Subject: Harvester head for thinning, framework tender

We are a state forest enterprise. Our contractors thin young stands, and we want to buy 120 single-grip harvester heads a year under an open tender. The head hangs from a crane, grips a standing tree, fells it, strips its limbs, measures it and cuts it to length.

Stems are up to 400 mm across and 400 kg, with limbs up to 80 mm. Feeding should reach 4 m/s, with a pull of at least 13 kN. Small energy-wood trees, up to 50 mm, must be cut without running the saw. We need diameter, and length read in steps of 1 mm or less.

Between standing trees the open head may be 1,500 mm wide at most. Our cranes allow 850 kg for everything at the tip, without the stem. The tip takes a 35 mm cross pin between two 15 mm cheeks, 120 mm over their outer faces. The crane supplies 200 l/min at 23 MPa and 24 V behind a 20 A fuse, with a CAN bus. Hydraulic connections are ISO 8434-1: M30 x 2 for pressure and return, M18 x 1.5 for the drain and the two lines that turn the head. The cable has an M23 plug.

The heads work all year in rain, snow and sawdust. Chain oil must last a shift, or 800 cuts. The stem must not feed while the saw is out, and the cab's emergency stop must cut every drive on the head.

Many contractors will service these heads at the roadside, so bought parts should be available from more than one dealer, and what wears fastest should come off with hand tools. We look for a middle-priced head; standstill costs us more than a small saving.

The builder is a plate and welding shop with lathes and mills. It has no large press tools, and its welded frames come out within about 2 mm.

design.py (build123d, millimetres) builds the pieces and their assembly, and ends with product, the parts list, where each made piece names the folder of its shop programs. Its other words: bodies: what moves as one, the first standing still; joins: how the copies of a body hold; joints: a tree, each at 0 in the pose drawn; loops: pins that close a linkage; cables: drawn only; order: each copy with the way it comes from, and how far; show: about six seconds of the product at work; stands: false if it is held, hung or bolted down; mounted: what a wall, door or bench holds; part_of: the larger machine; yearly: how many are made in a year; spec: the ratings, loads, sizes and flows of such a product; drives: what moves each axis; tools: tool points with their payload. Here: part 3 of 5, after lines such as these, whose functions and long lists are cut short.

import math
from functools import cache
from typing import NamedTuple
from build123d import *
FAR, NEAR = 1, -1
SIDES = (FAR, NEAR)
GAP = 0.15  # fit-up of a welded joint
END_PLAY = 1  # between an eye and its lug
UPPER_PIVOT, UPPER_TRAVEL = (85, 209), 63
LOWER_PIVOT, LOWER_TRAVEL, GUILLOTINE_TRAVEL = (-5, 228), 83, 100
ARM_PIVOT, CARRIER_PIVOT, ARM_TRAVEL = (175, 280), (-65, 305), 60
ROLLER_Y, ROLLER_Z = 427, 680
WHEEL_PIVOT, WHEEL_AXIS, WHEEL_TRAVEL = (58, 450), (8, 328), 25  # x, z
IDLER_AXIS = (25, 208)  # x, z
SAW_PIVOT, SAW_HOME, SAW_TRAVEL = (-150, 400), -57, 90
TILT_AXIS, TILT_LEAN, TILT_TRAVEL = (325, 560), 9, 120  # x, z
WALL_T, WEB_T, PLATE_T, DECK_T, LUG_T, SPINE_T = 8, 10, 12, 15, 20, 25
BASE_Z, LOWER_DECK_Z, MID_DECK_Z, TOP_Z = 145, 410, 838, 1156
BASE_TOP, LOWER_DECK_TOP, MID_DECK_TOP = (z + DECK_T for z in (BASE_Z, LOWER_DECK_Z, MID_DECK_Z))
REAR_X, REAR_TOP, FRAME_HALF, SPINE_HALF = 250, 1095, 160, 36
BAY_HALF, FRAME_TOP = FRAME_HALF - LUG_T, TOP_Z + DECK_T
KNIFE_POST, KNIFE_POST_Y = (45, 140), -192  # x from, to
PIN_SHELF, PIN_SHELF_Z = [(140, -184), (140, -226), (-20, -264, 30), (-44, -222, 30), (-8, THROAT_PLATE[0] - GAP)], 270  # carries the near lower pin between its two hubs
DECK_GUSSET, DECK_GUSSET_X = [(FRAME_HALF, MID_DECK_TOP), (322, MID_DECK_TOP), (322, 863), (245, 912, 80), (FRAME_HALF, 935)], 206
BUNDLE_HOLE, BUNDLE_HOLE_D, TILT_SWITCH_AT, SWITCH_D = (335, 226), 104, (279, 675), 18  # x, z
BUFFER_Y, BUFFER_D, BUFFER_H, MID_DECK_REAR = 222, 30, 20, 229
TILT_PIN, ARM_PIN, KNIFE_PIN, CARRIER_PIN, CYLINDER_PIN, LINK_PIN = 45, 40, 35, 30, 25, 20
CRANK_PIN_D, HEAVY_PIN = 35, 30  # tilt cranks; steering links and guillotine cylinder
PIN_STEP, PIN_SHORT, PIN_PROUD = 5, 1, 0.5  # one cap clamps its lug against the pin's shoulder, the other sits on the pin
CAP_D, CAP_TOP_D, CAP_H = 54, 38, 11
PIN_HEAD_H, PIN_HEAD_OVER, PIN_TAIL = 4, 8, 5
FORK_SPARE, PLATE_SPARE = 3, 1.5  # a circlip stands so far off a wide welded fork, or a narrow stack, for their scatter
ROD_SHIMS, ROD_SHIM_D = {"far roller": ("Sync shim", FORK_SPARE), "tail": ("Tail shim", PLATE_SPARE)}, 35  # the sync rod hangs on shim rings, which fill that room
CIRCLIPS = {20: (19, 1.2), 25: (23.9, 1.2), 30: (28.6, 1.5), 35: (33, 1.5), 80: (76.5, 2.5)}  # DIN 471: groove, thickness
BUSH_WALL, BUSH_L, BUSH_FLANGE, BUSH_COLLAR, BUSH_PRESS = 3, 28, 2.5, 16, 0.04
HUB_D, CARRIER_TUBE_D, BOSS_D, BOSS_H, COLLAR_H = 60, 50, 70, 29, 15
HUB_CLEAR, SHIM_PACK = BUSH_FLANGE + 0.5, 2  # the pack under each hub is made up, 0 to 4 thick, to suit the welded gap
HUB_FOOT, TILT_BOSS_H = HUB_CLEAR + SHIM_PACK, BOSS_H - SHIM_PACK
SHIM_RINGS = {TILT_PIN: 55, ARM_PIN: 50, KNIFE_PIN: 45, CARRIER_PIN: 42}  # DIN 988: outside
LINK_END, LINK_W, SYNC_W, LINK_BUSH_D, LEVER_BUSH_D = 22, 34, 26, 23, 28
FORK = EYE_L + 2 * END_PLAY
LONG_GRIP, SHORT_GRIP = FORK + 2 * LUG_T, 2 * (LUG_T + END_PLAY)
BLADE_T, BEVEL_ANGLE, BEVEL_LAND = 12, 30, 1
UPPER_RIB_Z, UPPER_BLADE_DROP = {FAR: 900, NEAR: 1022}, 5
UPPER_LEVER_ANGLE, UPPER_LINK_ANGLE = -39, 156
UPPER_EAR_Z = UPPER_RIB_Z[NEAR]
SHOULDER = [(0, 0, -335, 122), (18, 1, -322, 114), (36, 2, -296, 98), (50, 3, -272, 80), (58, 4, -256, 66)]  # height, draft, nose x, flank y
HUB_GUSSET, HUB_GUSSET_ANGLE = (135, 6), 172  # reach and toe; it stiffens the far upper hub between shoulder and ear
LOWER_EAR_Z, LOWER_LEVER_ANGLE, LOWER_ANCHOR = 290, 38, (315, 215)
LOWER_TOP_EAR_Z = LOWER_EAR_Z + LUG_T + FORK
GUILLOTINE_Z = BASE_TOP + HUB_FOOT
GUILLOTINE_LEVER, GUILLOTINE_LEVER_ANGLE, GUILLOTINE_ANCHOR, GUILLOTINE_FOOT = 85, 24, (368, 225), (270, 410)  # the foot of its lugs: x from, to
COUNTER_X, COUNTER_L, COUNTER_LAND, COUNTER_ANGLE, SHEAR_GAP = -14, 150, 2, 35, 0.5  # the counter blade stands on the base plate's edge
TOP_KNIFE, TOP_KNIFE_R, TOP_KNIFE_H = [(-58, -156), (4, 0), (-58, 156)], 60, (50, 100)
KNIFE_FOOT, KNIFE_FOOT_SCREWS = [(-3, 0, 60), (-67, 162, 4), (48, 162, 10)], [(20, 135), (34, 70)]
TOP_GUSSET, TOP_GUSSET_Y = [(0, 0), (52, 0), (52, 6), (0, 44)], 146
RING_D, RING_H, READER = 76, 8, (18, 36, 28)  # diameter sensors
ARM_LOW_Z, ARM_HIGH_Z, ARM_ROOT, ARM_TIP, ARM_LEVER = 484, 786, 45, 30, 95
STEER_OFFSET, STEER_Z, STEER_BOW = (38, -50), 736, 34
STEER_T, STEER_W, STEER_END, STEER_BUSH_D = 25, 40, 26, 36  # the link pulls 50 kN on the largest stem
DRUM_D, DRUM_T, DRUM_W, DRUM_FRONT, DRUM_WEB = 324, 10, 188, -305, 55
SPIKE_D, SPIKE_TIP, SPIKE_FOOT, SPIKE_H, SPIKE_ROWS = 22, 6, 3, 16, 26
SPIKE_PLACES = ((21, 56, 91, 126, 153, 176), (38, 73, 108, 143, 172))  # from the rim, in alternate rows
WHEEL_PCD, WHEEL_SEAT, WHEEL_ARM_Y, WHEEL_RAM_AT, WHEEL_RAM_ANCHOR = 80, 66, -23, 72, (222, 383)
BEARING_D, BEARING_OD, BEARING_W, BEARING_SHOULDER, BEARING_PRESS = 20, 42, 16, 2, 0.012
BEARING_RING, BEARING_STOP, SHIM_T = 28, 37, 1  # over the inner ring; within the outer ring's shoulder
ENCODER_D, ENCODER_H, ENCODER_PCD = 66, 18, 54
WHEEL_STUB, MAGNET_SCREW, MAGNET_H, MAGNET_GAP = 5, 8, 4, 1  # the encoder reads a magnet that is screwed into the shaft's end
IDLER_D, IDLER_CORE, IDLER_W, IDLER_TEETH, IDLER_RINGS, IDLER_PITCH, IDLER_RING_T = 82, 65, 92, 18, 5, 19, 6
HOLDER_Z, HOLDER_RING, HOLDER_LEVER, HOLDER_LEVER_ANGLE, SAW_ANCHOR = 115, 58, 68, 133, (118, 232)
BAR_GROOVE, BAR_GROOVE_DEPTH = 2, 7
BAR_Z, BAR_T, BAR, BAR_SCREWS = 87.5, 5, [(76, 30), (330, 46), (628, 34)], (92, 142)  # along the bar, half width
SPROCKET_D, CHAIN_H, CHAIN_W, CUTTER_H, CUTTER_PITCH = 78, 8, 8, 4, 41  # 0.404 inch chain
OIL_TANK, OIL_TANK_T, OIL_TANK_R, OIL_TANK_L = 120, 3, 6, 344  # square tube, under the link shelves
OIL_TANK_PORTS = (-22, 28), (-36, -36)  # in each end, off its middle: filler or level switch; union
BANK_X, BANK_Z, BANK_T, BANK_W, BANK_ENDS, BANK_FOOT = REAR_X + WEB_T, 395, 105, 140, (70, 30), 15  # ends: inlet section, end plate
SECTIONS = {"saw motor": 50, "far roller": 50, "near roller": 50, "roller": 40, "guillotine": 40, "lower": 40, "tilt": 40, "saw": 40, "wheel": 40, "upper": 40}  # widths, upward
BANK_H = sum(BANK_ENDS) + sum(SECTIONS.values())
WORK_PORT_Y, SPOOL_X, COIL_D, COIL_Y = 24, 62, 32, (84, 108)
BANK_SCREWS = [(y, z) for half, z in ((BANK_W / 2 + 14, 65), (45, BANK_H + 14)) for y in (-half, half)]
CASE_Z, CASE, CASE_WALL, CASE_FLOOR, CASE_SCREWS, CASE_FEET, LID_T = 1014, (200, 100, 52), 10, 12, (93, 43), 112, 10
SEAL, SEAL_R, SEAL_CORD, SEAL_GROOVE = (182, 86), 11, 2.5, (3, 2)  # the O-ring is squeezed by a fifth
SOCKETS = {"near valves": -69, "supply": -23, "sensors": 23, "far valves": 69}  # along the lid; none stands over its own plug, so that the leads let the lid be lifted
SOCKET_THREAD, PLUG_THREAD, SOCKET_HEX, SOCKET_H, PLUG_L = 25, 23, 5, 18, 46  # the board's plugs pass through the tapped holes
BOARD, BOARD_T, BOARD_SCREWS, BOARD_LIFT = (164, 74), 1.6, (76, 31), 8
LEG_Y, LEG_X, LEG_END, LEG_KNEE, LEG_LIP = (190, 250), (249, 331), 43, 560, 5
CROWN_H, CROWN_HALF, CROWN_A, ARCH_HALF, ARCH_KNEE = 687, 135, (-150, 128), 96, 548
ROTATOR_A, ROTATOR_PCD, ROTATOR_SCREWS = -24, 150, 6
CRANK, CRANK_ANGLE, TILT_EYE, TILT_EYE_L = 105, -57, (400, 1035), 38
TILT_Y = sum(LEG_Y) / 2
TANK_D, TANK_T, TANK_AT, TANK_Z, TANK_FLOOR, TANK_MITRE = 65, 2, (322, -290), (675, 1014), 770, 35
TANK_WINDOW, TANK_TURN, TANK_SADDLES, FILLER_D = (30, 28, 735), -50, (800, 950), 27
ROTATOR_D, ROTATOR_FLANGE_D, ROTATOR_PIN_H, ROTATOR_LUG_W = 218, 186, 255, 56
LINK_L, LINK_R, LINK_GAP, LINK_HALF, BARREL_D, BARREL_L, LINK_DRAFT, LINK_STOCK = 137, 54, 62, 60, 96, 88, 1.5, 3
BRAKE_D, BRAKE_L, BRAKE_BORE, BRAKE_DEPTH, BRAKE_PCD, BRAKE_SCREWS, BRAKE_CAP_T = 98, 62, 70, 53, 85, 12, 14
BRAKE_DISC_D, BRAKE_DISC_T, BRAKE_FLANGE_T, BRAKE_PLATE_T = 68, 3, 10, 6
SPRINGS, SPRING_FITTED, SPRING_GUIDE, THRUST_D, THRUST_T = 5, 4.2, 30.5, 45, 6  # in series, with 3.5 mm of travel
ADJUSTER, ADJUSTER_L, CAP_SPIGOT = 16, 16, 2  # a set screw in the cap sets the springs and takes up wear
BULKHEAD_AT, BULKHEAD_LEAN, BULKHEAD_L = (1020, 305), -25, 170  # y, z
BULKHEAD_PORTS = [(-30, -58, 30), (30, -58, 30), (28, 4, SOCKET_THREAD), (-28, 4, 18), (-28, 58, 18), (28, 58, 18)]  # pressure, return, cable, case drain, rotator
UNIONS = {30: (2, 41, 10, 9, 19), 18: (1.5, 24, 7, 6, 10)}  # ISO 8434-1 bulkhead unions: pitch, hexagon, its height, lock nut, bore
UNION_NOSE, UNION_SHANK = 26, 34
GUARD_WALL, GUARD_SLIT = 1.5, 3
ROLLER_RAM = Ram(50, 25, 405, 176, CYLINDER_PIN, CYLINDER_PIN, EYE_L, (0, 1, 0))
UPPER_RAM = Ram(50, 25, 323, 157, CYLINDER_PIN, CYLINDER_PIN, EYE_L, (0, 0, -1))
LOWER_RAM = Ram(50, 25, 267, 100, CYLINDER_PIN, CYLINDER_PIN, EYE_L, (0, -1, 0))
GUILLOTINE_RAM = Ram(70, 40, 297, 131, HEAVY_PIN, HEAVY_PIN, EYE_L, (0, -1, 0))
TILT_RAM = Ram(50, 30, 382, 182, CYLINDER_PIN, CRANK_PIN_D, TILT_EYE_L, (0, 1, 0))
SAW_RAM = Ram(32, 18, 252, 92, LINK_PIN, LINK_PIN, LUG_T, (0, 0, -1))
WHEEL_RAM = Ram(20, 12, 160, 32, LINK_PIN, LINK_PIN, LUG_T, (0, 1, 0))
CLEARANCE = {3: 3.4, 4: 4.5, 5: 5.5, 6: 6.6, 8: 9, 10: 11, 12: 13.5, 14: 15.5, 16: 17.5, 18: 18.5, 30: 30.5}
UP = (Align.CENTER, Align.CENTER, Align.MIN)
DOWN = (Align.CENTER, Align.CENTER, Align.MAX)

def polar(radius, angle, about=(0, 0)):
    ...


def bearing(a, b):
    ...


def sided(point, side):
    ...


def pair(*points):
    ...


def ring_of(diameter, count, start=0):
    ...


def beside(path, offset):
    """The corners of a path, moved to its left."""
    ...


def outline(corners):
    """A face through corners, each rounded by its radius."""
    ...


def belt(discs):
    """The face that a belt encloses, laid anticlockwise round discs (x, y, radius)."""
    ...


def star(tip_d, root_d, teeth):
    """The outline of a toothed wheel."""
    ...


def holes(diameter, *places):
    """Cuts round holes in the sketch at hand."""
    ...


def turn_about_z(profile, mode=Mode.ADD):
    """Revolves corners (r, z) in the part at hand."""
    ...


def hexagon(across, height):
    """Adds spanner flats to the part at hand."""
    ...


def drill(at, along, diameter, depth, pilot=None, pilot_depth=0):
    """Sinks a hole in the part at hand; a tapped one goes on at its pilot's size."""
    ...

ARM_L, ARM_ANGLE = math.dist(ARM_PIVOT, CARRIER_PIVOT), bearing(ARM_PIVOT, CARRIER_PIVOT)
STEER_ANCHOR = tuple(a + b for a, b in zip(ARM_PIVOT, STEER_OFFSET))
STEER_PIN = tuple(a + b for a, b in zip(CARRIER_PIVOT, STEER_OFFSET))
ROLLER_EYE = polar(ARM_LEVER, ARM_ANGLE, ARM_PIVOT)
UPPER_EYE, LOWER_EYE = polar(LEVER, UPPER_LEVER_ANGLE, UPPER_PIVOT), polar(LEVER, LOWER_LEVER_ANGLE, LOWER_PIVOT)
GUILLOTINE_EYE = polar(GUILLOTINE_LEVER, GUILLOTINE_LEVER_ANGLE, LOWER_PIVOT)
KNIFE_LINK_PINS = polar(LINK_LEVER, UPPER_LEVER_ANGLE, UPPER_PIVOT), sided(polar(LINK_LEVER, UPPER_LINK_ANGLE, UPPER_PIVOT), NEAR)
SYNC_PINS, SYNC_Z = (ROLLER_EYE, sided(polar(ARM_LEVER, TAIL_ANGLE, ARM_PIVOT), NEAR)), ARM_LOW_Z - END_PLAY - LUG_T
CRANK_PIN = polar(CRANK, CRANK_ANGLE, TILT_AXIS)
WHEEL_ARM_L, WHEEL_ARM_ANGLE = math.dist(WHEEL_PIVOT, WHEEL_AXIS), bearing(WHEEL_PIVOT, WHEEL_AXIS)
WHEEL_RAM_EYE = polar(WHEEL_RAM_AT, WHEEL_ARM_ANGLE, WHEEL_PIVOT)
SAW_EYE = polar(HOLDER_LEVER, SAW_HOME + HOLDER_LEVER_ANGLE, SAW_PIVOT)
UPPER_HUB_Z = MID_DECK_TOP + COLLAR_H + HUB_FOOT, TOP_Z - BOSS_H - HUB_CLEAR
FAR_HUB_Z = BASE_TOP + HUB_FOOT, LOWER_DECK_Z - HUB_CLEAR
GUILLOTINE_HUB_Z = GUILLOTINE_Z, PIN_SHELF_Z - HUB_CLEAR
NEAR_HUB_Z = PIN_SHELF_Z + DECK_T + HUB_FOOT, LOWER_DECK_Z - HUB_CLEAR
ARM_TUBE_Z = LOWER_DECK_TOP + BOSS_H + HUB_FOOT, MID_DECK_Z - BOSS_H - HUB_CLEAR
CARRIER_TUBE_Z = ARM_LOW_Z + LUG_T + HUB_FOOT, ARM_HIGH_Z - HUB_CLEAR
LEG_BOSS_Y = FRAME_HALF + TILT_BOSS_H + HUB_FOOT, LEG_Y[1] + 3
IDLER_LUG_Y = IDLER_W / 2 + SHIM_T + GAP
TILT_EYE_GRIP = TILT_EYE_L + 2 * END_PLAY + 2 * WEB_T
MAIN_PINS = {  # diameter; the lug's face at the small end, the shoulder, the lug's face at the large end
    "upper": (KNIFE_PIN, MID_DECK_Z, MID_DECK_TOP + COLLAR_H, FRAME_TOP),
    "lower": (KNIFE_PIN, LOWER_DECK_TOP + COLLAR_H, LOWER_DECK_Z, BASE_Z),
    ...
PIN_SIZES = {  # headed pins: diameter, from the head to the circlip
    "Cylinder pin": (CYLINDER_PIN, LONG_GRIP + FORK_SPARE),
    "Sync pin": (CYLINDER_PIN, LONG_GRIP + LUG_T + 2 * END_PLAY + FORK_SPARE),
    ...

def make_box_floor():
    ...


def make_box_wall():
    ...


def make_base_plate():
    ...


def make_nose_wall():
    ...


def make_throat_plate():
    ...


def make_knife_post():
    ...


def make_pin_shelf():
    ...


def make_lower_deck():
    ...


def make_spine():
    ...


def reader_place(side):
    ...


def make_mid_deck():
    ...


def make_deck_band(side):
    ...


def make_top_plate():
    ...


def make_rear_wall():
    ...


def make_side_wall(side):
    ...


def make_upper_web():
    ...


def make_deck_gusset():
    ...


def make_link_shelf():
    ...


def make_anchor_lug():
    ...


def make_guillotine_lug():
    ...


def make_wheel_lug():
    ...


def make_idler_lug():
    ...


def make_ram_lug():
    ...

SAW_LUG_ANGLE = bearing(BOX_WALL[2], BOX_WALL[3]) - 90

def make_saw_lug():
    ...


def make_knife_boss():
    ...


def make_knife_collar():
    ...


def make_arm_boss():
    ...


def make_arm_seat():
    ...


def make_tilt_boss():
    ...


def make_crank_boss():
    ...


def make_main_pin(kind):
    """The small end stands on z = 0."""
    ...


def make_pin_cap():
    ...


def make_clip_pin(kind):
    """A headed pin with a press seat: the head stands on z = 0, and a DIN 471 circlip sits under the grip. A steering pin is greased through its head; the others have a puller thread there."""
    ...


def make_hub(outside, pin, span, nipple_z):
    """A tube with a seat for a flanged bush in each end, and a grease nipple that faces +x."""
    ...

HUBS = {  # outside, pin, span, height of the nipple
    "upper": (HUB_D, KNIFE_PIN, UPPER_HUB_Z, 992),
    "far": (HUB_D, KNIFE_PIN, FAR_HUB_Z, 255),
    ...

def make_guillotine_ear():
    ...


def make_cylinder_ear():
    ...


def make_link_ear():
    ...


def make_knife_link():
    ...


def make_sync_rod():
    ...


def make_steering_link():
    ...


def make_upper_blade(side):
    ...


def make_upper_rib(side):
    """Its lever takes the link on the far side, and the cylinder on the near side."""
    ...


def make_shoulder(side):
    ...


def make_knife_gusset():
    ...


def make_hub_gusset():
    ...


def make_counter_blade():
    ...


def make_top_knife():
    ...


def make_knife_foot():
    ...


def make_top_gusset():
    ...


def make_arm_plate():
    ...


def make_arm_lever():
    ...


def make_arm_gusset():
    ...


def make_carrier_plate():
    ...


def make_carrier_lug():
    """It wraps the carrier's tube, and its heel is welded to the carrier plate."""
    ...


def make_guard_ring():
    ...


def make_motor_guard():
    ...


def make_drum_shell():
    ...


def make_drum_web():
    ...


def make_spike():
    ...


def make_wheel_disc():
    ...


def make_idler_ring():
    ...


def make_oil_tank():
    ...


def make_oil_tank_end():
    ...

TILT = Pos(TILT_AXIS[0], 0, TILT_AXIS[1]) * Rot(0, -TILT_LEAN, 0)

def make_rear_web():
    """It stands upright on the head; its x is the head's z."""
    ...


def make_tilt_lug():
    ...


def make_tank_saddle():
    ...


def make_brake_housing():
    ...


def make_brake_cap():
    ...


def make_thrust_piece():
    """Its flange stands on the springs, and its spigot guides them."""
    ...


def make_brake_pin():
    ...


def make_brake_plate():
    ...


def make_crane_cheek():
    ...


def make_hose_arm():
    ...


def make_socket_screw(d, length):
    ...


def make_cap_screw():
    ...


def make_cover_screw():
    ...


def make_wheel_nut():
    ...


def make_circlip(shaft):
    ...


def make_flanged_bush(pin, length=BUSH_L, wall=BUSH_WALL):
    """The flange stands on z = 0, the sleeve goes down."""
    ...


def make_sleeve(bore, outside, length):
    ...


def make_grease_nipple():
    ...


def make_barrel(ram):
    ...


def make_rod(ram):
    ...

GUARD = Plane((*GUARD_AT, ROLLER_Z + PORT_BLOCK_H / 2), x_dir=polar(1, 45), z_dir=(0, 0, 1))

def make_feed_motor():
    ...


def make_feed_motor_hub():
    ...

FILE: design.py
def make_sprocket():
    with BuildPart() as sprocket:
        with BuildSketch():
            Circle(SPROCKET_D / 2)
            add(star(22.1, 18.1, 7), mode=Mode.SUBTRACT)
        extrude(amount=7, both=True)
        turn_about_z([(r, z * BAR_GROOVE / 2) for r, z in ((SPROCKET_D / 2 - BAR_GROOVE_DEPTH, -1), (SPROCKET_D, -1), (SPROCKET_D, 1), (SPROCKET_D / 2 - BAR_GROOVE_DEPTH, 1))], Mode.SUBTRACT)
    return sprocket.part


def chain_loop(over):
    """What the chain encloses, so far out from the bar's rails."""
    run = [(0, 0, SPROCKET_D / 2 + over), *[(x, 0, r + over) for x, r in BAR[1:]]]
    return belt(run[:2]).fuse(belt(run[1:])).clean().faces()[0]


def make_saw_bar():
    with BuildPart() as bar:
        with BuildSketch():
            add(belt([(x, 0, r) for x, r in BAR[:2]]))
            add(belt([(x, 0, r) for x, r in BAR[1:]]))
            with Locations((sum(BAR_SCREWS) / 2, 0)):
                SlotOverall(BAR_SCREWS[1] - BAR_SCREWS[0] + 34, 10.2, mode=Mode.SUBTRACT)
            holes(8, (BAR_SCREWS[1] - 14, 18))
        extrude(amount=BAR_T / 2, both=True)
        extrude(chain_loop(1).cut(chain_loop(-BAR_GROOVE_DEPTH)), amount=BAR_GROOVE / 2, both=True, mode=Mode.SUBTRACT)
    return bar.part


def make_saw_chain():
    rim = chain_loop(CHAIN_H - 1).outer_wire()
    count = round(rim.length / CUTTER_PITCH)
    with BuildPart() as chain:
        with BuildSketch():
            add(chain_loop(CHAIN_H))
            for k in range(count):
                at, way = rim.position_at(k / count), rim.tangent_at(k / count)
                add(Plane(at, x_dir=way, z_dir=(0, 0, 1)) * outline([(-8, 0), (-8, -CUTTER_H), (7, -CUTTER_H - 1), (4, -2), (4, 2), (-8, 2)]))
            add(chain_loop(0.02), mode=Mode.SUBTRACT)
        extrude(amount=CHAIN_W / 2, both=True)
        extrude(chain_loop(1).cut(chain_loop(1 - BAR_GROOVE_DEPTH)), amount=BAR_GROOVE / 2 - 0.04, both=True)  # the drive links
    return chain.part


def make_tensioner():
    high = HOLDER_Z - BAR_Z - BAR_T / 2
    with BuildPart() as tensioner:
        with BuildSketch():
            with Locations((sum(BAR_SCREWS) / 2 + 2, 0)):
                RectangleRounded(96, 50, 6)
            holes(CLEARANCE[10], *[(x, 0) for x in BAR_SCREWS])
        extrude(amount=high)
        with Locations((BAR_SCREWS[1] - 14, 18)):
            Cylinder(3.9, BAR_T - 0.5, align=DOWN)  # its screw's finger pushes the bar, and its oil way feeds the bar's groove
    return tensioner.part


HOME_REACH, TILT_REACH = BASE_TOP - HOLDER_Z - LUG_T - 3, LEG_Y[0] - BAY_HALF - 4


def make_proximity_switch(reach):
    with BuildPart() as switch:
        turn_about_z([(0, -reach), (SWITCH_D / 2, -reach), (SWITCH_D / 2, 14), (6, 18), (6, 24), (0, 24)])
        with BuildSketch():
            RegularPolygon(12, 6, major_radius=False)
        extrude(amount=4)
    return switch.part


def make_wheel_encoder():
    """It closes the arm, and its spigot holds the bearing's outer ring."""
    spigot = LUG_T - BEARING_SHOULDER - BEARING_W
    recess = WHEEL_STUB - spigot + MAGNET_H + MAGNET_GAP
    with BuildPart() as encoder:
        turn_about_z([(17, -spigot), (BEARING_OD / 2 - 0.1, -spigot), (BEARING_OD / 2 - 0.1, 0), (ENCODER_D / 2, 0), (ENCODER_D / 2, 5), (22, 5), (22, ENCODER_H - 2), (20, ENCODER_H), (0, ENCODER_H), (0, recess), (17, recess)])
        for x, y in ring_of(ENCODER_PCD, 3, 60):
            drill((x, y, 0), (0, 0, 1), CLEARANCE[4], 5)
    return encoder.part


def make_magnet_screw():
    with BuildPart() as screw:
        Cylinder(MAGNET_SCREW / 2, 8, align=DOWN)
        hexagon(13, MAGNET_H)
    return screw.part


def make_adjuster():
    with BuildPart() as screw:
        turn_about_z([(0, 0), (ADJUSTER / 2, 0), (ADJUSTER / 2, 0.6 - ADJUSTER_L), (ADJUSTER / 2 - 0.6, -ADJUSTER_L), (0, -ADJUSTER_L)])
        with BuildSketch():
            RegularPolygon(4, 6, major_radius=False)
        extrude(amount=-6.24, mode=Mode.SUBTRACT)
    return screw.part


def make_reader():
    with BuildPart() as reader:
        Box(*READER, align=UP)
        with Locations((0, -12), (0, 12)):
            Hole(CLEARANCE[5] / 2)
    return reader.part


SECTION_Z = {name: BANK_ENDS[0] + sum(list(SECTIONS.values())[:k]) + wide / 2 for k, (name, wide) in enumerate(SECTIONS.items())}
COIL_Z = {FAR: list(SECTION_Z.values()), NEAR: [BANK_ENDS[0] / 2, *list(SECTION_Z.values())[1:]]}  # the saw motor turns one way only; the inlet's coil unloads the pump


def make_valve_bank():
    """Its sections are stacked along z, with their spools along y and their work ports to the rear."""
    with BuildPart() as bank:
        Box(BANK_T - 4, BANK_W - 4, BANK_H, align=(Align.MIN, Align.CENTER, Align.MIN))
        for z, wide in ((BANK_ENDS[0] / 2, BANK_ENDS[0]), *zip(SECTION_Z.values(), [wide - 2 for wide in SECTIONS.values()]), (BANK_H - BANK_ENDS[1] / 2, BANK_ENDS[1])):
            with Locations((BANK_T / 2, 0, z)):
                Box(BANK_T, BANK_W, wide)
        for side in SIDES:
            for z in COIL_Z[side]:
                with Locations(Plane((SPOOL_X, side * BANK_W / 2, z), x_dir=(1, 0, 0), z_dir=(0, side, 0))):
                    Box(56, COIL_D + 4, COIL_Y[0] - BANK_W / 2, align=UP)
                    Cylinder(COIL_D / 2, COIL_Y[1] - BANK_W / 2, align=UP)
        with BuildSketch(Plane.YZ):
            with Locations(*BANK_SCREWS):
                RectangleRounded(32, 32, 4)
            holes(CLEARANCE[10], *BANK_SCREWS)
        extrude(amount=BANK_FOOT)
    return bank.part


def make_small_union():
    with BuildPart() as union:
        turn_about_z([(0, -PLATE_T), (7, -PLATE_T), (7, 18), (5, 22), (0, 22)])
        hexagon(17, 6)
        Hole(4)
    return union.part


def make_bulkhead_union(size):
    """Its hexagon stands on z = 0; the shank goes through the plate, and takes the lock nut and the crane's hose."""
    _, across, high, _, bore = UNIONS[size]
    with BuildPart() as union:
        turn_about_z([(0, -UNION_SHANK), (size / 2, -UNION_SHANK), (size / 2, UNION_NOSE), (0, UNION_NOSE)])
        hexagon(across, high)
        Hole(bore / 2)
    return union.part


def make_lock_nut(size):
    _, across, _, high, _ = UNIONS[size]
    with BuildPart() as nut:
        hexagon(across, high)
        Hole(size / 2)
    return nut.part


def make_panel_socket(boot=0):
    """With a boot, its moulded cable leaves behind the plate."""
    with BuildPart() as socket:
        if boot:
            Cylinder(10, LID_T + boot, align=DOWN)
        Cylinder(SOCKET_THREAD / 2, LID_T, align=DOWN)
        hexagon(28, SOCKET_HEX)
        Cylinder(PLUG_THREAD / 2, SOCKET_H, align=UP)
    return socket.part


def make_cable_plug():
    """It stands on the socket's mouth, and its coupling nut reaches down over the thread."""
    with BuildPart() as plug:
        turn_about_z([(0, 0), (PLUG_THREAD / 2, 0), (PLUG_THREAD / 2, -10), (13.5, -10), (13.5, 10), (11.5, 12), (11.5, PLUG_L - 14), (8, PLUG_L - 10), (0, PLUG_L - 10)])
    return plug.part


def make_tank_fitting(probe=0):
    """The oil tank's filler plug, or with a probe its level switch."""
    with BuildPart() as fitting:
        Cylinder(FILLER_D / 2, PLATE_T, align=DOWN)
        hexagon(32, 10)
        if probe:
            with Locations((0, 0, -PLATE_T)):
                Cylinder(8, probe, align=DOWN)
    return fitting.part


def make_lid_seal():
    with BuildPart() as seal:
        with BuildSketch(mode=Mode.PRIVATE) as path:
            RectangleRounded(*SEAL, SEAL_R)
        with BuildSketch(Plane.XZ):
            with Locations((SEAL[0] / 2, 0)):
                Circle(SEAL_CORD / 2)
        sweep(path=path.wire())
    return seal.part


def make_grommet():
    """It lines the bundle's hole through the side wall."""
    r = BUNDLE_HOLE_D / 2
    with BuildPart() as grommet:
        turn_about_z([(r - 5, -4, 3), (r + 6, -4, 3), (r + 6, 0), (r, 0), (r, LUG_T), (r + 6, LUG_T), (r + 6, LUG_T + 4, 3), (r - 5, LUG_T + 4, 3)])
    return grommet.part


def make_standoff():
    with BuildPart() as standoff:
        with BuildSketch():
            RegularPolygon(2.75, 6, major_radius=False)
        extrude(amount=BOARD_LIFT)
        Cylinder(1.5, 6, align=DOWN)
        drill((0, 0, BOARD_LIFT), (0, 0, -1), 3, 6)
    return standoff.part


def make_buffer():
    with BuildPart() as buffer:
        turn_about_z([(0, -12), (4, -12), (4, 0), (BUFFER_D / 2, 0), (BUFFER_D / 2, BUFFER_H, 4), (0, BUFFER_H)])
    return buffer.part


def make_filler():
    with BuildPart() as filler:
        Cylinder(FILLER_D / 2, PLATE_T, align=DOWN)
        with BuildSketch():
            RegularPolygon(17, 6, major_radius=False)
        extrude(amount=20)
        turn_about_z([(0, 20), (16, 20), (16, 27), (14, 29), (9, 29), (9, 22), (0, 22)])
    return filler.part


def make_disc_spring():
    with BuildPart() as spring:
        turn_about_z([(15.5, SPRING_FITTED), (15.5, SPRING_FITTED - 3.5), (31.5, 0), (31.5, 3.5)])
    return spring.part


ROTATOR_BLOCK = Rot(0, 0, -45) * Pos(0, 70, 168)
ROTATOR_PORTS = [((x, 22, 2), (0, 1, 0)) for x in (-22, 22)]


def make_rotator():
    r, lug = ROTATOR_D / 2, ROTATOR_LUG_W / 2
    with BuildPart() as rotator:
        turn_about_z([(60.05, 52), (r - 5, 52), (r - 2, 56), (r - 2, 88), (r, 90), (r, 95), (r - 2, 97), (r - 1, 128), (r + 1, 130), (r + 1, 146), (r - 2, 150), (r - 24, 152), (r - 30, 174, 14), (0, 188),
                      (0, 131), (76, 131), (76, 100), (60.05, 100)])
        with BuildSketch(Plane.XZ):
            add(outline([(40, 145), (r - 3, 145), (r - 6, 178, 18), (40, 190)]))
        rib = extrude(amount=7, both=True, mode=Mode.PRIVATE)
        with PolarLocations(0, 8, 22.5):
            add(rib)
        with Locations(Plane.XY.offset(150)), PolarLocations(r - 15, 8):
            Cylinder(10, 12, align=UP)
        with Locations(ROTATOR_BLOCK):
            Box(80, 44, 34)
        with BuildSketch(Plane.XZ):
            add(outline([(-50, 175), (50, 175), (44, ROTATOR_PIN_H + 42, 40), (-44, ROTATOR_PIN_H + 42, 40)]))
        extrude(amount=lug, both=True)
        drill((0, -lug, ROTATOR_PIN_H), (0, 1, 0), KNIFE_PIN, 2 * lug)
        drill((-60, 0, ROTATOR_PIN_H), (1, 0, 0), 10, 120)
    return rotator.part

def make_rotator_shaft():
    r = ROTATOR_FLANGE_D / 2
    with BuildPart() as shaft:
        turn_about_z([(0, -8), (35, -8), (35, 0), (r - 2, 0), (r + 2, 51), (60, 51), (60, 100.1), (75.9, 100.1), (75.9, 130.9), (0, 130.9)])
        with PolarLocations(r + 13, 12, 15):
            Cylinder(22, 51, align=UP, mode=Mode.SUBTRACT)
        for x, y in ring_of(ROTATOR_PCD, ROTATOR_SCREWS):
            drill((x, y, 0), (0, 0, 1), 16, 32)
    return shaft.part


def station(spine, distance):
    """The plane across a hose run, so far along it."""
    way = spine.tangent_at(distance / spine.length)
    return Plane(spine.position_at(distance / spine.length), x_dir=Vector(1, 0, 0) - way * way.X, z_dir=way)


def make_spiral_guard(outside, pitch, open_turns, path, start=0, tie_hole=0):
    """A strip wound round the hoses from the angle start; its first turns are pulled apart."""
    spine, steps = Edge.make_spline(path), 8
    turns = [k / steps for k in range(int(steps * (spine.length / pitch - 1 - 0.6 * open_turns)))]
    along = [pitch * (n + 0.6 * open_turns * math.sin(min(n / open_turns, 1) * math.pi / 2)) for n in turns]
    corners = [(outside / 2, 0.5), (outside / 2, pitch - GUARD_SLIT - 0.5), (outside / 2 - GUARD_WALL, pitch - GUARD_SLIT), (outside / 2 - GUARD_WALL, 0)]
    rails = [Edge.make_spline([station(spine, s + ahead).from_local_coords(polar(r, start + 360 * n)) for n, s in zip(turns, along)], parameters=turns) for r, ahead in corners]
    skins = [Face.make_surface_from_curves(a, b) for a, b in zip(rails, [*rails[1:], rails[0]])]
    ends = [Face.make_surface_from_curves(Edge.make_line(rails[0] @ f, rails[1] @ f), Edge.make_line(rails[3] @ f, rails[2] @ f)) for f in (0, 1)]
    with BuildPart() as guard:
        add(Solid(Shell([*skins, *ends])))
        if tie_hole:
            across_strip, way = station(spine, along[1] + (pitch - GUARD_SLIT) / 2), polar(1, start + 360 * turns[1])
            drill(across_strip.origin, across_strip.from_local_coords(way) - across_strip.origin, tie_hole, outside)
    return guard.part


# Places

LINK = TILT * Pos(ROTATOR_A, 0, CROWN_H + ROTATOR_PIN_H)
ROTATOR = LINK * Pos(0, 0, -ROTATOR_PIN_H)
CRANE = LINK * Pos(0, 0, LINK_L)
BRAKES = [CRANE * Plane((-LINK_HALF, 0, 0), x_dir=(0, 1, 0), z_dir=(-1, 0, 0)).location, LINK * Plane((0, -LINK_HALF, 0), x_dir=(1, 0, 0), z_dir=(0, -1, 0)).location]
SAW = Pos(*SAW_PIVOT) * Rot(0, 0, SAW_HOME)
SAW_MOTOR = Pos(*SAW_PIVOT, BASE_TOP)
TANK = Pos(*TANK_AT, TANK_Z[0]) * Rot(0, 0, TANK_TURN)
TANK_TOP = TANK * Pos(0, 0, TANK_Z[1] - TANK_Z[0]) * Rot(0, TANK_MITRE, 0)
BANK = Pos(BANK_X, 0, BANK_Z)
MODULE = Plane((REAR_X + WEB_T, 0, CASE_Z), x_dir=(0, 1, 0), z_dir=(1, 0, 0)).location
BOARD_Z, LID_TOP = CASE_FLOOR + BOARD_LIFT, CASE[2] + LID_T


def level(point, z, side=FAR, angle=0, t=LUG_T):
    """A flat piece drawn for the far side, lying from z to z + t; on the near side it is turned over."""
    return Pos(*sided(point, side), z + t * (side == NEAR)) * Rot(90 - 90 * side, 0, 0) * Rot(0, 0, angle)


def across(y, point=(0, 0), angle=0):
    """A piece drawn in (x, z), whose own z runs from y toward the near side."""
    return Plane((point[0], y, point[1]), x_dir=(1, 0, 0), z_dir=(0, -1, 0)).location * Rot(0, 0, angle)


def walls(y, t):
    """The y of across() for a pair of plates whose outer faces lie at +y and -y."""
    return y, t - y


def facing(at, way):
    return Plane(at, z_dir=way).location


def between(a, b, z):
    return Pos(*a, z) * Rot(0, 0, bearing(a, b))


def drum_place(side):
    return Plane((DRUM_FRONT, side * ROLLER_Y, ROLLER_Z), x_dir=(0, 0, 1), z_dir=(1, 0, 0)).location


def guard_place(side):
    """Mirrored for the near side; the guard is symmetric."""
    return Plane(sided(tuple(GUARD.origin), side), x_dir=Vector(sided(tuple(GUARD.x_dir), side)) * side, z_dir=(0, 0, 1)).location


def outward(point, side, y):
    """Its z runs outward along y, from the plane y."""
    return facing((point[0], side * y, point[1]), (0, side, 0))


WHEEL = across(0, WHEEL_AXIS)
WHEEL_ARM = across(WHEEL_ARM_Y, WHEEL_PIVOT, WHEEL_ARM_ANGLE)
ENCODER = WHEEL_ARM * Pos(WHEEL_ARM_L, 0, LUG_T)
WHEEL_LUG_Y = WHEEL_ARM_Y + END_PLAY + WEB_T, WHEEL_ARM_Y - LUG_T - END_PLAY
WHEEL_RAM_Y = WHEEL_ARM_Y - LUG_T - END_PLAY - LUG_T / 2
LOWER_RAM_Z, GUILLOTINE_RAM_Z, UPPER_RAM_Z, ROLLER_RAM_Z = (z + LUG_T + FORK / 2 for z in (LOWER_EAR_Z, GUILLOTINE_Z, UPPER_EAR_Z, ARM_LOW_Z))
SAW_RAM_Z = HOLDER_Z - END_PLAY - LUG_T / 2
KNIFE_LINK_Z = UPPER_RIB_Z[FAR] + LUG_T + END_PLAY
SHELF_Z = STEER_Z - END_PLAY - DECK_T, STEER_Z + STEER_T + END_PLAY
OIL_TANK_AT = REAR_X - OIL_TANK / 2, SHELF_Z[0] - OIL_TANK / 2
OIL_TANK_ENDS = [Plane((OIL_TANK_AT[0], OIL_TANK_L / 2, OIL_TANK_AT[1]), x_dir=(0, 0, 1), z_dir=(0, 1, 0)).location, across(-OIL_TANK_L / 2, OIL_TANK_AT)]  # the far one is turned over: its level switch lies low
OIL_FITTINGS, OIL_UNIONS = ([end * Pos(*port, PLATE_T) for end in OIL_TANK_ENDS] for port in OIL_TANK_PORTS)

RAMS = {  # kind, base pin, rod pin, pin axis, body at the base, body at the rod
    "roller": (ROLLER_RAM, (*sided(ROLLER_EYE, NEAR), ROLLER_RAM_Z), (*ROLLER_EYE, ROLLER_RAM_Z), (0, 0, -1), "near arm", "far arm"),
    "upper": (UPPER_RAM, (*sided(UPPER_EYE, NEAR), UPPER_RAM_Z), (*UPPER_EYE, UPPER_RAM_Z), (0, 0, 1), "near upper knife", "far upper knife"),
    "far lower": (LOWER_RAM, (*LOWER_ANCHOR, LOWER_RAM_Z), (*LOWER_EYE, LOWER_RAM_Z), (0, 0, 1), "frame", "far lower knife"),
    "near lower": (LOWER_RAM, (*sided(LOWER_ANCHOR, NEAR), LOWER_RAM_Z), (*sided(LOWER_EYE, NEAR), LOWER_RAM_Z), (0, 0, -1), "frame", "near lower knife"),
    "guillotine": (GUILLOTINE_RAM, (*sided(GUILLOTINE_ANCHOR, NEAR), GUILLOTINE_RAM_Z), (*sided(GUILLOTINE_EYE, NEAR), GUILLOTINE_RAM_Z), (0, 0, -1), "frame", "guillotine"),
    "far tilt": (TILT_RAM, (TILT_EYE[0], TILT_Y, TILT_EYE[1]), (CRANK_PIN[0], TILT_Y, CRANK_PIN[1]), (0, -1, 0), "tilt frame", "frame"),
    "near tilt": (TILT_RAM, (TILT_EYE[0], -TILT_Y, TILT_EYE[1]), (CRANK_PIN[0], -TILT_Y, CRANK_PIN[1]), (0, -1, 0), "tilt frame", "frame"),
    "saw": (SAW_RAM, (*SAW_ANCHOR, SAW_RAM_Z), (*SAW_EYE, SAW_RAM_Z), (0, 0, -1), "frame", "saw"),
    "wheel": (WHEEL_RAM, (WHEEL_RAM_ANCHOR[0], WHEEL_RAM_Y, WHEEL_RAM_ANCHOR[1]), (WHEEL_RAM_EYE[0], WHEEL_RAM_Y, WHEEL_RAM_EYE[1]), (0, -1, 0), "frame", "wheel arm"),
}


def barrel_place(name):
    _, base, eye, axis, *_ = RAMS[name]
    return Plane(base, x_dir=Vector(eye) - Vector(base), z_dir=axis).location


def rod_out(name):
    ram, base, eye, *_ = RAMS[name]
    return math.dist(base, eye) - ram.closed


def rod_place(name):
    return barrel_place(name) * Pos(rod_out(name), 0, 0)


HUB_PLACES = {  # kind and place of each bushed hub
    **{f"{name} upper knife": ("upper", Pos(*sided(UPPER_PIVOT, side), UPPER_HUB_Z[0]) * Rot(0, 0, side * 60)) for name, side in (("far", FAR), ("near", NEAR))},
    "far lower knife": ("far", Pos(*LOWER_PIVOT, FAR_HUB_Z[0]) * Rot(0, 0, 90)),
    "near lower knife": ("near", Pos(*sided(LOWER_PIVOT, NEAR), NEAR_HUB_Z[0]) * Rot(0, 0, -105)),
    "guillotine": ("guillotine", Pos(*sided(LOWER_PIVOT, NEAR), GUILLOTINE_HUB_Z[0]) * Rot(0, 0, -90)),
    **{f"{name} arm": ("arm", Pos(*sided(ARM_PIVOT, side), ARM_TUBE_Z[0]) * Rot(0, 0, side * 45)) for name, side in (("far", FAR), ("near", NEAR))},
    **{f"{name} carrier": ("carrier", Pos(*sided(CARRIER_PIVOT, side), CARRIER_TUBE_Z[0]) * Rot(0, 0, side * -50)) for name, side in (("far", FAR), ("near", NEAR))},
    **{f"{name} leg": ("leg", Plane((TILT_AXIS[0], side * LEG_BOSS_Y[0], TILT_AXIS[1]), x_dir=(-1, 0, -1), z_dir=(0, side, 0)).location) for name, side in (("far", FAR), ("near", NEAR))},
}


def hub_ends(kind, place):
    """Where the two flanged bushes of a hub stand: the lower one, then the upper one."""
    start, end = HUBS[kind][2]
    return [place * Rot(180, 0, 0), place * Pos(0, 0, end - start)]


def bush_places(pin):
    return [end for kind, place in HUB_PLACES.values() if HUBS[kind][1] == pin for end in hub_ends(kind, place)]


def shim_places(pin):
    return [place * Pos(0, 0, -HUB_FOOT) for kind, place in HUB_PLACES.values() if HUBS[kind][1] == pin]


OVER = Rot(180, 0, 0)
PIN_PLACES = {  # each main pin's small end
    **{kind: [Pos(*sided(pivot, side), MAIN_PINS[kind][1]) * Rot(180 * (kind == "lower"), 0, 0) * Pos(0, 0, PIN_SHORT) for side in SIDES]
       for kind, pivot in (("upper", UPPER_PIVOT), ("lower", LOWER_PIVOT), ("arm", ARM_PIVOT), ("carrier", CARRIER_PIVOT))},
    "tilt": [outward(TILT_AXIS, side, BAY_HALF + PIN_SHORT) for side in SIDES],
}
CAP_PLACES = [place * Pos(0, 0, -PIN_SHORT) * cap for kind, (_, start, _, end) in MAIN_PINS.items() for place in PIN_PLACES[kind] for cap in (OVER, Pos(0, 0, abs(end - start) + PIN_PROUD))]

CLIP_PINS = {  # kind, the lug that it is pressed into, and where its head stands
    "far roller": ("Sync pin", "Arm lever-1", Pos(*ROLLER_EYE, ARM_LOW_Z + LONG_GRIP)),
    "near roller": ("Cylinder pin", "Arm lever-2", Pos(*sided(ROLLER_EYE, NEAR), ARM_LOW_Z + LONG_GRIP)),
    "tail": ("Lever pin", "Near arm foot-1", Pos(*SYNC_PINS[1], ARM_LOW_Z + LUG_T)),
    "far upper": ("Cylinder pin", "Cylinder ear-2", Pos(*UPPER_EYE, UPPER_EAR_Z + LONG_GRIP)),
    "near upper": ("Cylinder pin", "Near upper rib-1", Pos(*sided(UPPER_EYE, NEAR), UPPER_EAR_Z) * OVER),
    "far link": ("Lever pin", "Far upper rib-1", Pos(*KNIFE_LINK_PINS[0], UPPER_RIB_Z[FAR]) * OVER),
    "near link": ("Lever pin", "Link ear-1", Pos(*KNIFE_LINK_PINS[1], KNIFE_LINK_Z + END_PLAY + 2 * LUG_T)),
    "far lower": ("Cylinder pin", "Far lower rib-1", Pos(*LOWER_EYE, LOWER_EAR_Z + LONG_GRIP)),
    "near lower": ("Cylinder pin", "Cylinder ear-5", Pos(*sided(LOWER_EYE, NEAR), LOWER_EAR_Z + LONG_GRIP)),
    "guillotine": ("Guillotine pin", "Guillotine arm-1", Pos(*sided(GUILLOTINE_EYE, NEAR), GUILLOTINE_Z) * OVER),
    "far anchor": ("Cylinder pin", "Anchor lug-2", Pos(*LOWER_ANCHOR, LOWER_EAR_Z + LONG_GRIP)),
    "near anchor": ("Cylinder pin", "Anchor lug-4", Pos(*sided(LOWER_ANCHOR, NEAR), LOWER_EAR_Z + LONG_GRIP)),
    "guillotine anchor": ("Guillotine pin", "Guillotine lug-2", Pos(*sided(GUILLOTINE_ANCHOR, NEAR), GUILLOTINE_Z + LONG_GRIP)),
    **{f"{name} {key}": row for name, side, n, tilt_lug in (("far", FAR, 1, 1), ("near", NEAR, 2, 4)) for key, row in (
        ("carrier", ("Steering pin", f"Carrier lug-{n}", Pos(*sided(STEER_PIN, side), SHELF_Z[0]) * OVER)),
        ("shelf", ("Steering pin", "Link shelf-1", Pos(*sided(STEER_ANCHOR, side), SHELF_Z[0]) * OVER)),
        ("tilt", ("Tilt eye pin", f"Tilt lug-{tilt_lug}", outward(TILT_EYE, side, TILT_Y + TILT_EYE_GRIP / 2))),
        ("crank", ("Crank pin", f"{name.title()} side wall-1", outward(CRANK_PIN, side, BAY_HALF) * OVER)))},
    "wheel arm": ("Link pin", "Wheel lug-1", outward(WHEEL_PIVOT, FAR, WHEEL_LUG_Y[0])),
    "wheel": ("Link pin", "Wheel arm-1", outward(WHEEL_RAM_EYE, FAR, WHEEL_ARM_Y)),
    "wheel anchor": ("Link pin", "Ram lug-1", outward(WHEEL_RAM_ANCHOR, FAR, WHEEL_ARM_Y)),
    "saw": ("Link pin", "Bar holder-1", Pos(*SAW_EYE, HOLDER_Z + LUG_T)),
    "saw anchor": ("Link pin", "Saw lug-1", Pos(*SAW_ANCHOR, HOLDER_Z + LUG_T)),
    "idler": ("Idler pin", "Idler lug-2", outward(IDLER_AXIS, NEAR, IDLER_LUG_Y + WEB_T)),
}
LINK_PLACES = [*[(ARM_L, level(STEER_ANCHOR, STEER_Z, side, ARM_ANGLE, STEER_T)) for side in SIDES],
               (math.dist(*SYNC_PINS), between(*SYNC_PINS, SYNC_Z)), (math.dist(*KNIFE_LINK_PINS), between(*KNIFE_LINK_PINS, KNIFE_LINK_Z))]
LINK_EYES = [place * Pos(x, 0) for length, place in LINK_PLACES for x in (0, length)]
BEARINGS = [WHEEL * Pos(0, 0, BEARING_SHOULDER - WHEEL_ARM_Y), *[outward(IDLER_AXIS, side, IDLER_W / 2 - BEARING_W) for side in SIDES]]


def pin_heads(kind):
    return [place for other, _, place in CLIP_PINS.values() if other == kind]


def rod_shim_place(key):
    kind, _, place = CLIP_PINS[key]
    return place * Pos(0, 0, -PIN_SIZES[kind][1])


def circlip_places(shaft):
    return [place * Pos(0, 0, -PIN_SIZES[kind][1] - GAP - CIRCLIPS[shaft][1] - 0.05) for kind, _, place in CLIP_PINS.values() if PIN_SIZES[kind][0] == shaft]


def arm_gusset_place(side):
    taper = math.degrees(math.asin((ARM_ROOT - ARM_TIP) / ARM_L))
    start, way = polar(ARM_ROOT - 3 - WALL_T * (side == NEAR), ARM_ANGLE - 90 + taper, ARM_PIVOT), polar(1, ARM_ANGLE + taper)
    along = Vector(sided(way, side))
    return Plane((*sided(start, side), ARM_LOW_Z + LUG_T), x_dir=along, z_dir=along.cross(Vector(0, 0, 1))).location * Pos(0, 0, -WALL_T)


TOP_GUSSET_X = beside(TOP_KNIFE, -BLADE_T / 2)[2][0] + (beside(TOP_KNIFE, -BLADE_T / 2)[2][1] - TOP_GUSSET_Y) * math.tan(math.radians(bearing(*TOP_KNIFE[1:]) - 90))
KNIFE_FOOT_TOP = FRAME_TOP + WEB_T
SPIKES = [Rot(0, 0, 360 * row / SPIKE_ROWS) * Pos(DRUM_D / 2, 0, z) * Rot(0, 90, 0) for row in range(SPIKE_ROWS) for z in SPIKE_PLACES[row % 2]]
KNIFE_GUSSETS = [(UPPER_PIVOT, UPPER_RIB_Z[NEAR], 180, 90), (LOWER_PIVOT, LOWER_EAR_Z + LUG_T, -148, -90)]
BULKHEAD = CRANE * Pos(0, *BULKHEAD_AT) * Rot(180 + BULKHEAD_LEAN, 0, 0)
TILT_SWITCH = facing((TILT_SWITCH_AT[0], BAY_HALF, TILT_SWITCH_AT[1]), (0, -1, 0))
UNION_PLACES = {size: [BULKHEAD * Pos(x, y) for x, y, d in BULKHEAD_PORTS if d == size] for size in UNIONS}
SOCKET_PLACES = [MODULE * Pos(x, 0, LID_TOP) for x in SOCKETS.values()]
CRANE_SOCKET = BULKHEAD * Pos(*BULKHEAD_PORTS[2][:2], -WEB_T) * OVER  # it faces the crane, and takes its plug

if __name__ == "__main__":
    upper_web, deck_gusset, link_shelf = make_upper_web(), make_deck_gusset(), make_link_shelf()
    anchor_lug, wheel_lug, idler_lug, tilt_lug = make_anchor_lug(), make_wheel_lug(), make_idler_lug(), make_tilt_lug()
    knife_boss, knife_collar, arm_boss, arm_seat, crank_boss = make_knife_boss(), make_knife_collar(), make_arm_boss(), make_arm_seat(), make_crank_boss()
    hubs, pins = {kind: make_hub(*sizes) for kind, sizes in HUBS.items()}, {kind: make_main_pin(kind) for kind in MAIN_PINS} | {kind: make_clip_pin(kind) for kind in PIN_SIZES}
    bushes, clips = {d: make_flanged_bush(d) for d in (TILT_PIN, ARM_PIN, KNIFE_PIN, CARRIER_PIN)}, {d: make_circlip(d) for d in CIRCLIPS}
    pin_cap, cap_screw, cover_screw, nipple = make_pin_cap(), make_cap_screw(), make_cover_screw(), make_grease_nipple()
    steering_bush, lever_bush = make_sleeve(HEAVY_PIN, STEER_BUSH_D + BUSH_PRESS, STEER_T), make_sleeve(CYLINDER_PIN, LEVER_BUSH_D + BUSH_PRESS, LUG_T)
    packs, guillotine_lug, tilt_boss = {d: make_sleeve(d + 0.1, outside, SHIM_PACK) for d, outside in SHIM_RINGS.items()}, make_guillotine_lug(), make_tilt_boss()
    inner_ring, outer_ring, shim = make_sleeve(BEARING_D, BEARING_RING, BEARING_W), make_sleeve(BEARING_RING + 0.1, BEARING_OD, BEARING_W), make_sleeve(BEARING_D + 0.1, BEARING_RING, SHIM_T)
    cylinder_ear, top_gusset, steering_link = make_cylinder_ear(), make_top_gusset(), make_steering_link()
    arm_plate, arm_lever, arm_gusset, carrier_plate, carrier_lug = make_arm_plate(), make_arm_lever(), make_arm_gusset(), make_carrier_plate(), make_carrier_lug()
    guard_ring, motor_guard, feed_motor, feed_hub, wheel_nut = make_guard_ring(), make_motor_guard(), make_feed_motor(), make_feed_motor_hub(), make_wheel_nut()
    drum_shell, drum_web, spike, wheel_disc, idler_ring = make_drum_shell(), make_drum_web(), make_spike(), make_wheel_disc(), make_idler_ring()
    barrels, rods = ({ram: make(ram) for ram in {row[0] for row in RAMS.values()}} for make in (make_barrel, make_rod))
    magnet_ring, reader, standoff, buffer = make_sleeve(HUB_D + 0.04, RING_D, RING_H), make_reader(), make_standoff(), make_buffer()
    panel_socket, cable_plug, rear_web, tank_saddle, oil_tank_end = make_panel_socket(), make_cable_plug(), make_rear_web(), make_tank_saddle(), make_oil_tank_end()
    brake_housing, brake_cap, brake_pin, disc_spring, thrust_piece, adjuster = make_brake_housing(), make_brake_cap(), make_brake_pin(), make_disc_spring(), make_thrust_piece(), make_adjuster()
    brake_disc, brake_plate, swing_bush, cross_pin = make_sleeve(KNIFE_PIN + 1, BRAKE_BORE - 0.6, BRAKE_DISC_T), make_brake_plate(), make_sleeve(KNIFE_PIN, KNIFE_PIN + 4 + BUSH_PRESS, DECK_T), make_sleeve(6, 10, 80)
    crane_cheek, hose_arm, knife_gusset, small_union = make_crane_cheek(), make_hose_arm(), make_knife_gusset(), make_small_union()
    (large_union, line_union), (large_nut, small_nut) = ([make(size) for size in UNIONS] for make in (make_bulkhead_union, make_lock_nut))
    assembly = Compound(children=[
        Location() * make_box_floor(),  # Box floor-1
        Location() * make_box_wall(),  # Box wall-1
        Pos(0, 0, BASE_Z) * make_base_plate(),  # Base plate-1
        Location() * make_nose_wall(),  # Nose wall-1
        Plane.YZ.location * make_throat_plate(),  # Throat plate-1
        across(KNIFE_POST_Y) * make_knife_post(),  # Knife post-1
        Pos(0, 0, PIN_SHELF_Z) * make_pin_shelf(),  # Pin shelf-1
        Pos(0, 0, LOWER_DECK_Z) * make_lower_deck(),  # Lower deck-1
        Plane.YZ.location * make_spine(),  # Spine-1
        Pos(0, 0, MID_DECK_Z) * make_mid_deck(),  # Mid deck-1
        Location() * make_deck_band(FAR),  # Far deck band-1
        Location() * make_deck_band(NEAR),  # Near deck band-1
        Pos(0, 0, TOP_Z) * make_top_plate(),  # Top plate-1
        Plane.YZ.offset(REAR_X).location * make_rear_wall(),  # Rear wall-1
        across(FRAME_HALF) * make_side_wall(FAR),  # Far side wall-1
        across(-BAY_HALF) * make_side_wall(NEAR),  # Near side wall-1
        *[across(y) * upper_web for y in walls(FRAME_HALF, LUG_T)],  # Upper web
        *[Pos(DECK_GUSSET_X + WALL_T * (side == NEAR), 0) * Rot(0, 0, 90 - 90 * side) * Plane.YZ.location * deck_gusset for side in SIDES],  # Deck gusset
        *[Pos(0, 0, z) * link_shelf for z in SHELF_Z],  # Link shelf
        across(OIL_TANK_L / 2, OIL_TANK_AT) * make_oil_tank(),  # Oil tank-1
        *[place * oil_tank_end for place in OIL_TANK_ENDS],  # Oil tank end
        OIL_FITTINGS[0] * make_tank_fitting(30),  # Level switch-1
        OIL_FITTINGS[1] * make_tank_fitting(),  # Tank plug-1
        *[level(LOWER_ANCHOR, z, side, 90) * anchor_lug for side in SIDES for z in (LOWER_EAR_Z, LOWER_TOP_EAR_Z)],  # Anchor lug
        *[level((0, 0), GUILLOTINE_Z + up, NEAR) * guillotine_lug for up in (0, LUG_T + FORK)],  # Guillotine lug
        Plane.YZ.offset(COUNTER_X).location * Pos(0, BASE_TOP) * make_counter_blade(),  # Counter blade-1
        *[across(y, WHEEL_PIVOT, 90) * wheel_lug for y in WHEEL_LUG_Y],  # Wheel lug
        *[across(y, IDLER_AXIS, 90) * idler_lug for y in walls(IDLER_LUG_Y + WEB_T, WEB_T)],  # Idler lug
        across(WHEEL_ARM_Y, WHEEL_RAM_ANCHOR, 180) * make_ram_lug(),  # Ram lug-1
        level(SAW_ANCHOR, HOLDER_Z, FAR, SAW_LUG_ANGLE) * make_saw_lug(),  # Saw lug-1
        *[Pos(*p, TOP_Z - BOSS_H) * knife_boss for p in pair(UPPER_PIVOT)],  # Knife boss
        *[Pos(*p, z) * knife_collar for pivot, z in ((UPPER_PIVOT, MID_DECK_TOP), (LOWER_PIVOT, LOWER_DECK_TOP)) for p in pair(pivot)],  # Knife collar
        *[Pos(*p, LOWER_DECK_TOP) * arm_seat for p in pair(ARM_PIVOT)],  # Arm seat
        *[Pos(*p, MID_DECK_Z - BOSS_H) * arm_boss for p in pair(ARM_PIVOT)],  # Arm boss
        *[outward(TILT_AXIS, side, FRAME_HALF) * tilt_boss for side in SIDES],  # Tilt boss
        *[outward(CRANK_PIN, side, FRAME_HALF) * crank_boss for side in SIDES],  # Crank boss
        *[facing((MID_DECK_REAR, side * BUFFER_Y, MID_DECK_Z + DECK_T / 2), (1, 0, 0)) * buffer for side in SIDES],  # Buffer
        Pos(0, 0, KNIFE_FOOT_TOP) * make_top_knife(),  # Top knife-1
        Pos(0, 0, FRAME_TOP) * make_knife_foot(),  # Knife foot-1
        *[across(y, (TOP_GUSSET_X, KNIFE_FOOT_TOP)) * top_gusset for y in walls(TOP_GUSSET_Y + WALL_T, WALL_T)],  # Top gusset
        *[Pos(*p, KNIFE_FOOT_TOP) * make_socket_screw(12, 25) for p in pair(*KNIFE_FOOT_SCREWS)],  # Top knife screw

        *[place * pins["upper"] for place in PIN_PLACES["upper"]],  # Upper knife pin
        *[place * pins["lower"] for place in PIN_PLACES["lower"]],  # Lower knife pin
        *[place * pins["arm"] for place in PIN_PLACES["arm"]],  # Arm pin
        *[place * pins["carrier"] for place in PIN_PLACES["carrier"]],  # Carrier pin
        *[place * pins["tilt"] for place in PIN_PLACES["tilt"]],  # Tilt pin
        *[place * pin_cap for place in CAP_PLACES],  # Pin cap
        *[place * Pos(0, 0, CAP_H - 0.06) * cap_screw for place in CAP_PLACES],  # Cap screw
        *[place * bushes[KNIFE_PIN] for place in bush_places(KNIFE_PIN)],  # Knife bush
        *[place * bushes[ARM_PIN] for place in bush_places(ARM_PIN)],  # Arm bush
        *[place * bushes[CARRIER_PIN] for place in bush_places(CARRIER_PIN)],  # Carrier bush
        *[place * bushes[TILT_PIN] for place in bush_places(TILT_PIN)],  # Tilt bush
        *[place * packs[KNIFE_PIN] for place in shim_places(KNIFE_PIN)],  # Knife shim
        *[place * packs[ARM_PIN] for place in shim_places(ARM_PIN)],  # Arm shim
        *[place * packs[CARRIER_PIN] for place in shim_places(CARRIER_PIN)],  # Carrier shim
        *[place * packs[TILT_PIN] for place in shim_places(TILT_PIN)],  # Tilt shim
        *[place * facing((HUBS[kind][0] / 2, 0, HUBS[kind][3] - HUBS[kind][2][0]), (1, 0, 0)) * nipple for kind, place in HUB_PLACES.values()],  # Grease nipple
        *[place * Pos(0, 0, PIN_HEAD_H) * nipple for place in pin_heads("Steering pin")],  # Grease nipple
        *[place * pins["Steering pin"] for place in pin_heads("Steering pin")],  # Steering pin
        *[place * pins["Guillotine pin"] for place in pin_heads("Guillotine pin")],  # Guillotine pin
        *[place * pins["Cylinder pin"] for place in pin_heads("Cylinder pin")],  # Cylinder pin
        *[place * pins["Sync pin"] for place in pin_heads("Sync pin")],  # Sync pin
        *[place * pins["Lever pin"] for place in pin_heads("Lever pin")],  # Lever pin
        *[place * pins["Tilt eye pin"] for place in pin_heads("Tilt eye pin")],  # Tilt eye pin
        *[place * pins["Crank pin"] for place in pin_heads("Crank pin")],  # Crank pin
        *[place * pins["Link pin"] for place in pin_heads("Link pin")],  # Link pin
        *[place * pins["Idler pin"] for place in pin_heads("Idler pin")],  # Idler pin
        *[place * clips[CYLINDER_PIN] for place in circlip_places(CYLINDER_PIN)],  # Cylinder circlip
        rod_shim_place("far roller") * make_sleeve(CYLINDER_PIN + 0.1, ROD_SHIM_D, FORK_SPARE),  # Sync shim-1
        rod_shim_place("tail") * make_sleeve(CYLINDER_PIN + 0.1, ROD_SHIM_D, PLATE_SPARE),  # Tail shim-1
        *[place * clips[HEAVY_PIN] for place in circlip_places(HEAVY_PIN)],  # Heavy circlip
        *[place * clips[CRANK_PIN_D] for place in circlip_places(CRANK_PIN_D)],  # Crank circlip
        *[place * clips[LINK_PIN] for place in (*circlip_places(LINK_PIN), BEARINGS[0] * Pos(0, 0, BEARING_W))],  # Link circlip
        WHEEL_ARM * make_sleeve(LINK_PIN, LINK_BUSH_D + BUSH_PRESS, LUG_T),  # Link bush-1
        *[place * steering_bush for place in LINK_EYES[:4]],  # Steering bush
        *[place * lever_bush for place in LINK_EYES[4:]],  # Lever bush

        *[HUB_PLACES[f"{name} upper knife"][1] * hubs["upper"] for name in ("far", "near")],  # Upper hub

        Pos(*UPPER_PIVOT, UPPER_RIB_Z[FAR] - UPPER_BLADE_DROP) * make_upper_blade(FAR),  # Far upper blade-1
        Pos(*sided(UPPER_PIVOT, NEAR), UPPER_RIB_Z[NEAR] - UPPER_BLADE_DROP) * make_upper_blade(NEAR),  # Near upper blade-1
        level(UPPER_PIVOT, UPPER_RIB_Z[FAR]) * make_upper_rib(FAR),  # Far upper rib-1
        level(UPPER_PIVOT, UPPER_RIB_Z[NEAR], NEAR) * make_upper_rib(NEAR),  # Near upper rib-1
        Pos(*UPPER_PIVOT, UPPER_RIB_Z[FAR] + LUG_T) * make_shoulder(FAR),  # Far shoulder-1
        Pos(*sided(UPPER_PIVOT, NEAR), UPPER_RIB_Z[NEAR] + LUG_T) * make_shoulder(NEAR),  # Near shoulder-1
        *[Pos(*sided(pivot, NEAR), z) * Rot(0, 0, angle) * Rot(roll, 0, 0) * Pos(0, 0, -BLADE_T / 2) * knife_gusset for pivot, z, angle, roll in KNIFE_GUSSETS],  # Knife gusset
        *[level(UPPER_PIVOT, UPPER_EAR_Z + up, side, UPPER_LEVER_ANGLE) * cylinder_ear for side, up in ((FAR, 0), (FAR, LUG_T + FORK), (NEAR, LUG_T + FORK))],  # Cylinder ear
        *[level(LOWER_PIVOT, z, side, LOWER_LEVER_ANGLE) * cylinder_ear for side, z in ((FAR, LOWER_EAR_Z), (NEAR, LOWER_TOP_EAR_Z))],  # Cylinder ear
        level(LOWER_PIVOT, GUILLOTINE_Z + LUG_T + FORK, NEAR, GUILLOTINE_LEVER_ANGLE) * make_guillotine_ear(),  # Guillotine ear-1
        Pos(*UPPER_PIVOT, UPPER_RIB_Z[FAR] + LUG_T + SHOULDER[-1][0]) * Rot(0, 0, HUB_GUSSET_ANGLE) * Rot(90, 0, 0) * Pos(0, 0, -BLADE_T / 2) * make_hub_gusset(),  # Hub gusset-1
        level(UPPER_PIVOT, KNIFE_LINK_Z + LUG_T + END_PLAY, NEAR, UPPER_LINK_ANGLE) * make_link_ear(),  # Link ear-1
        *[place * steering_link for _, place in LINK_PLACES[:2]],  # Steering link
        LINK_PLACES[2][1] * make_sync_rod(),  # Sync rod-1
        LINK_PLACES[3][1] * make_knife_link(),  # Knife link-1
        *[Pos(*p, UPPER_HUB_Z[0]) * magnet_ring for p in pair(UPPER_PIVOT)],  # Diameter ring
        *[reader_place(side).location * reader for side in SIDES],  # Diameter reader
        *[reader_place(side).location * Pos(0, y, READER[2]) * make_socket_screw(5, 35) for side in SIDES for y in (-12, 12)],  # Reader screw
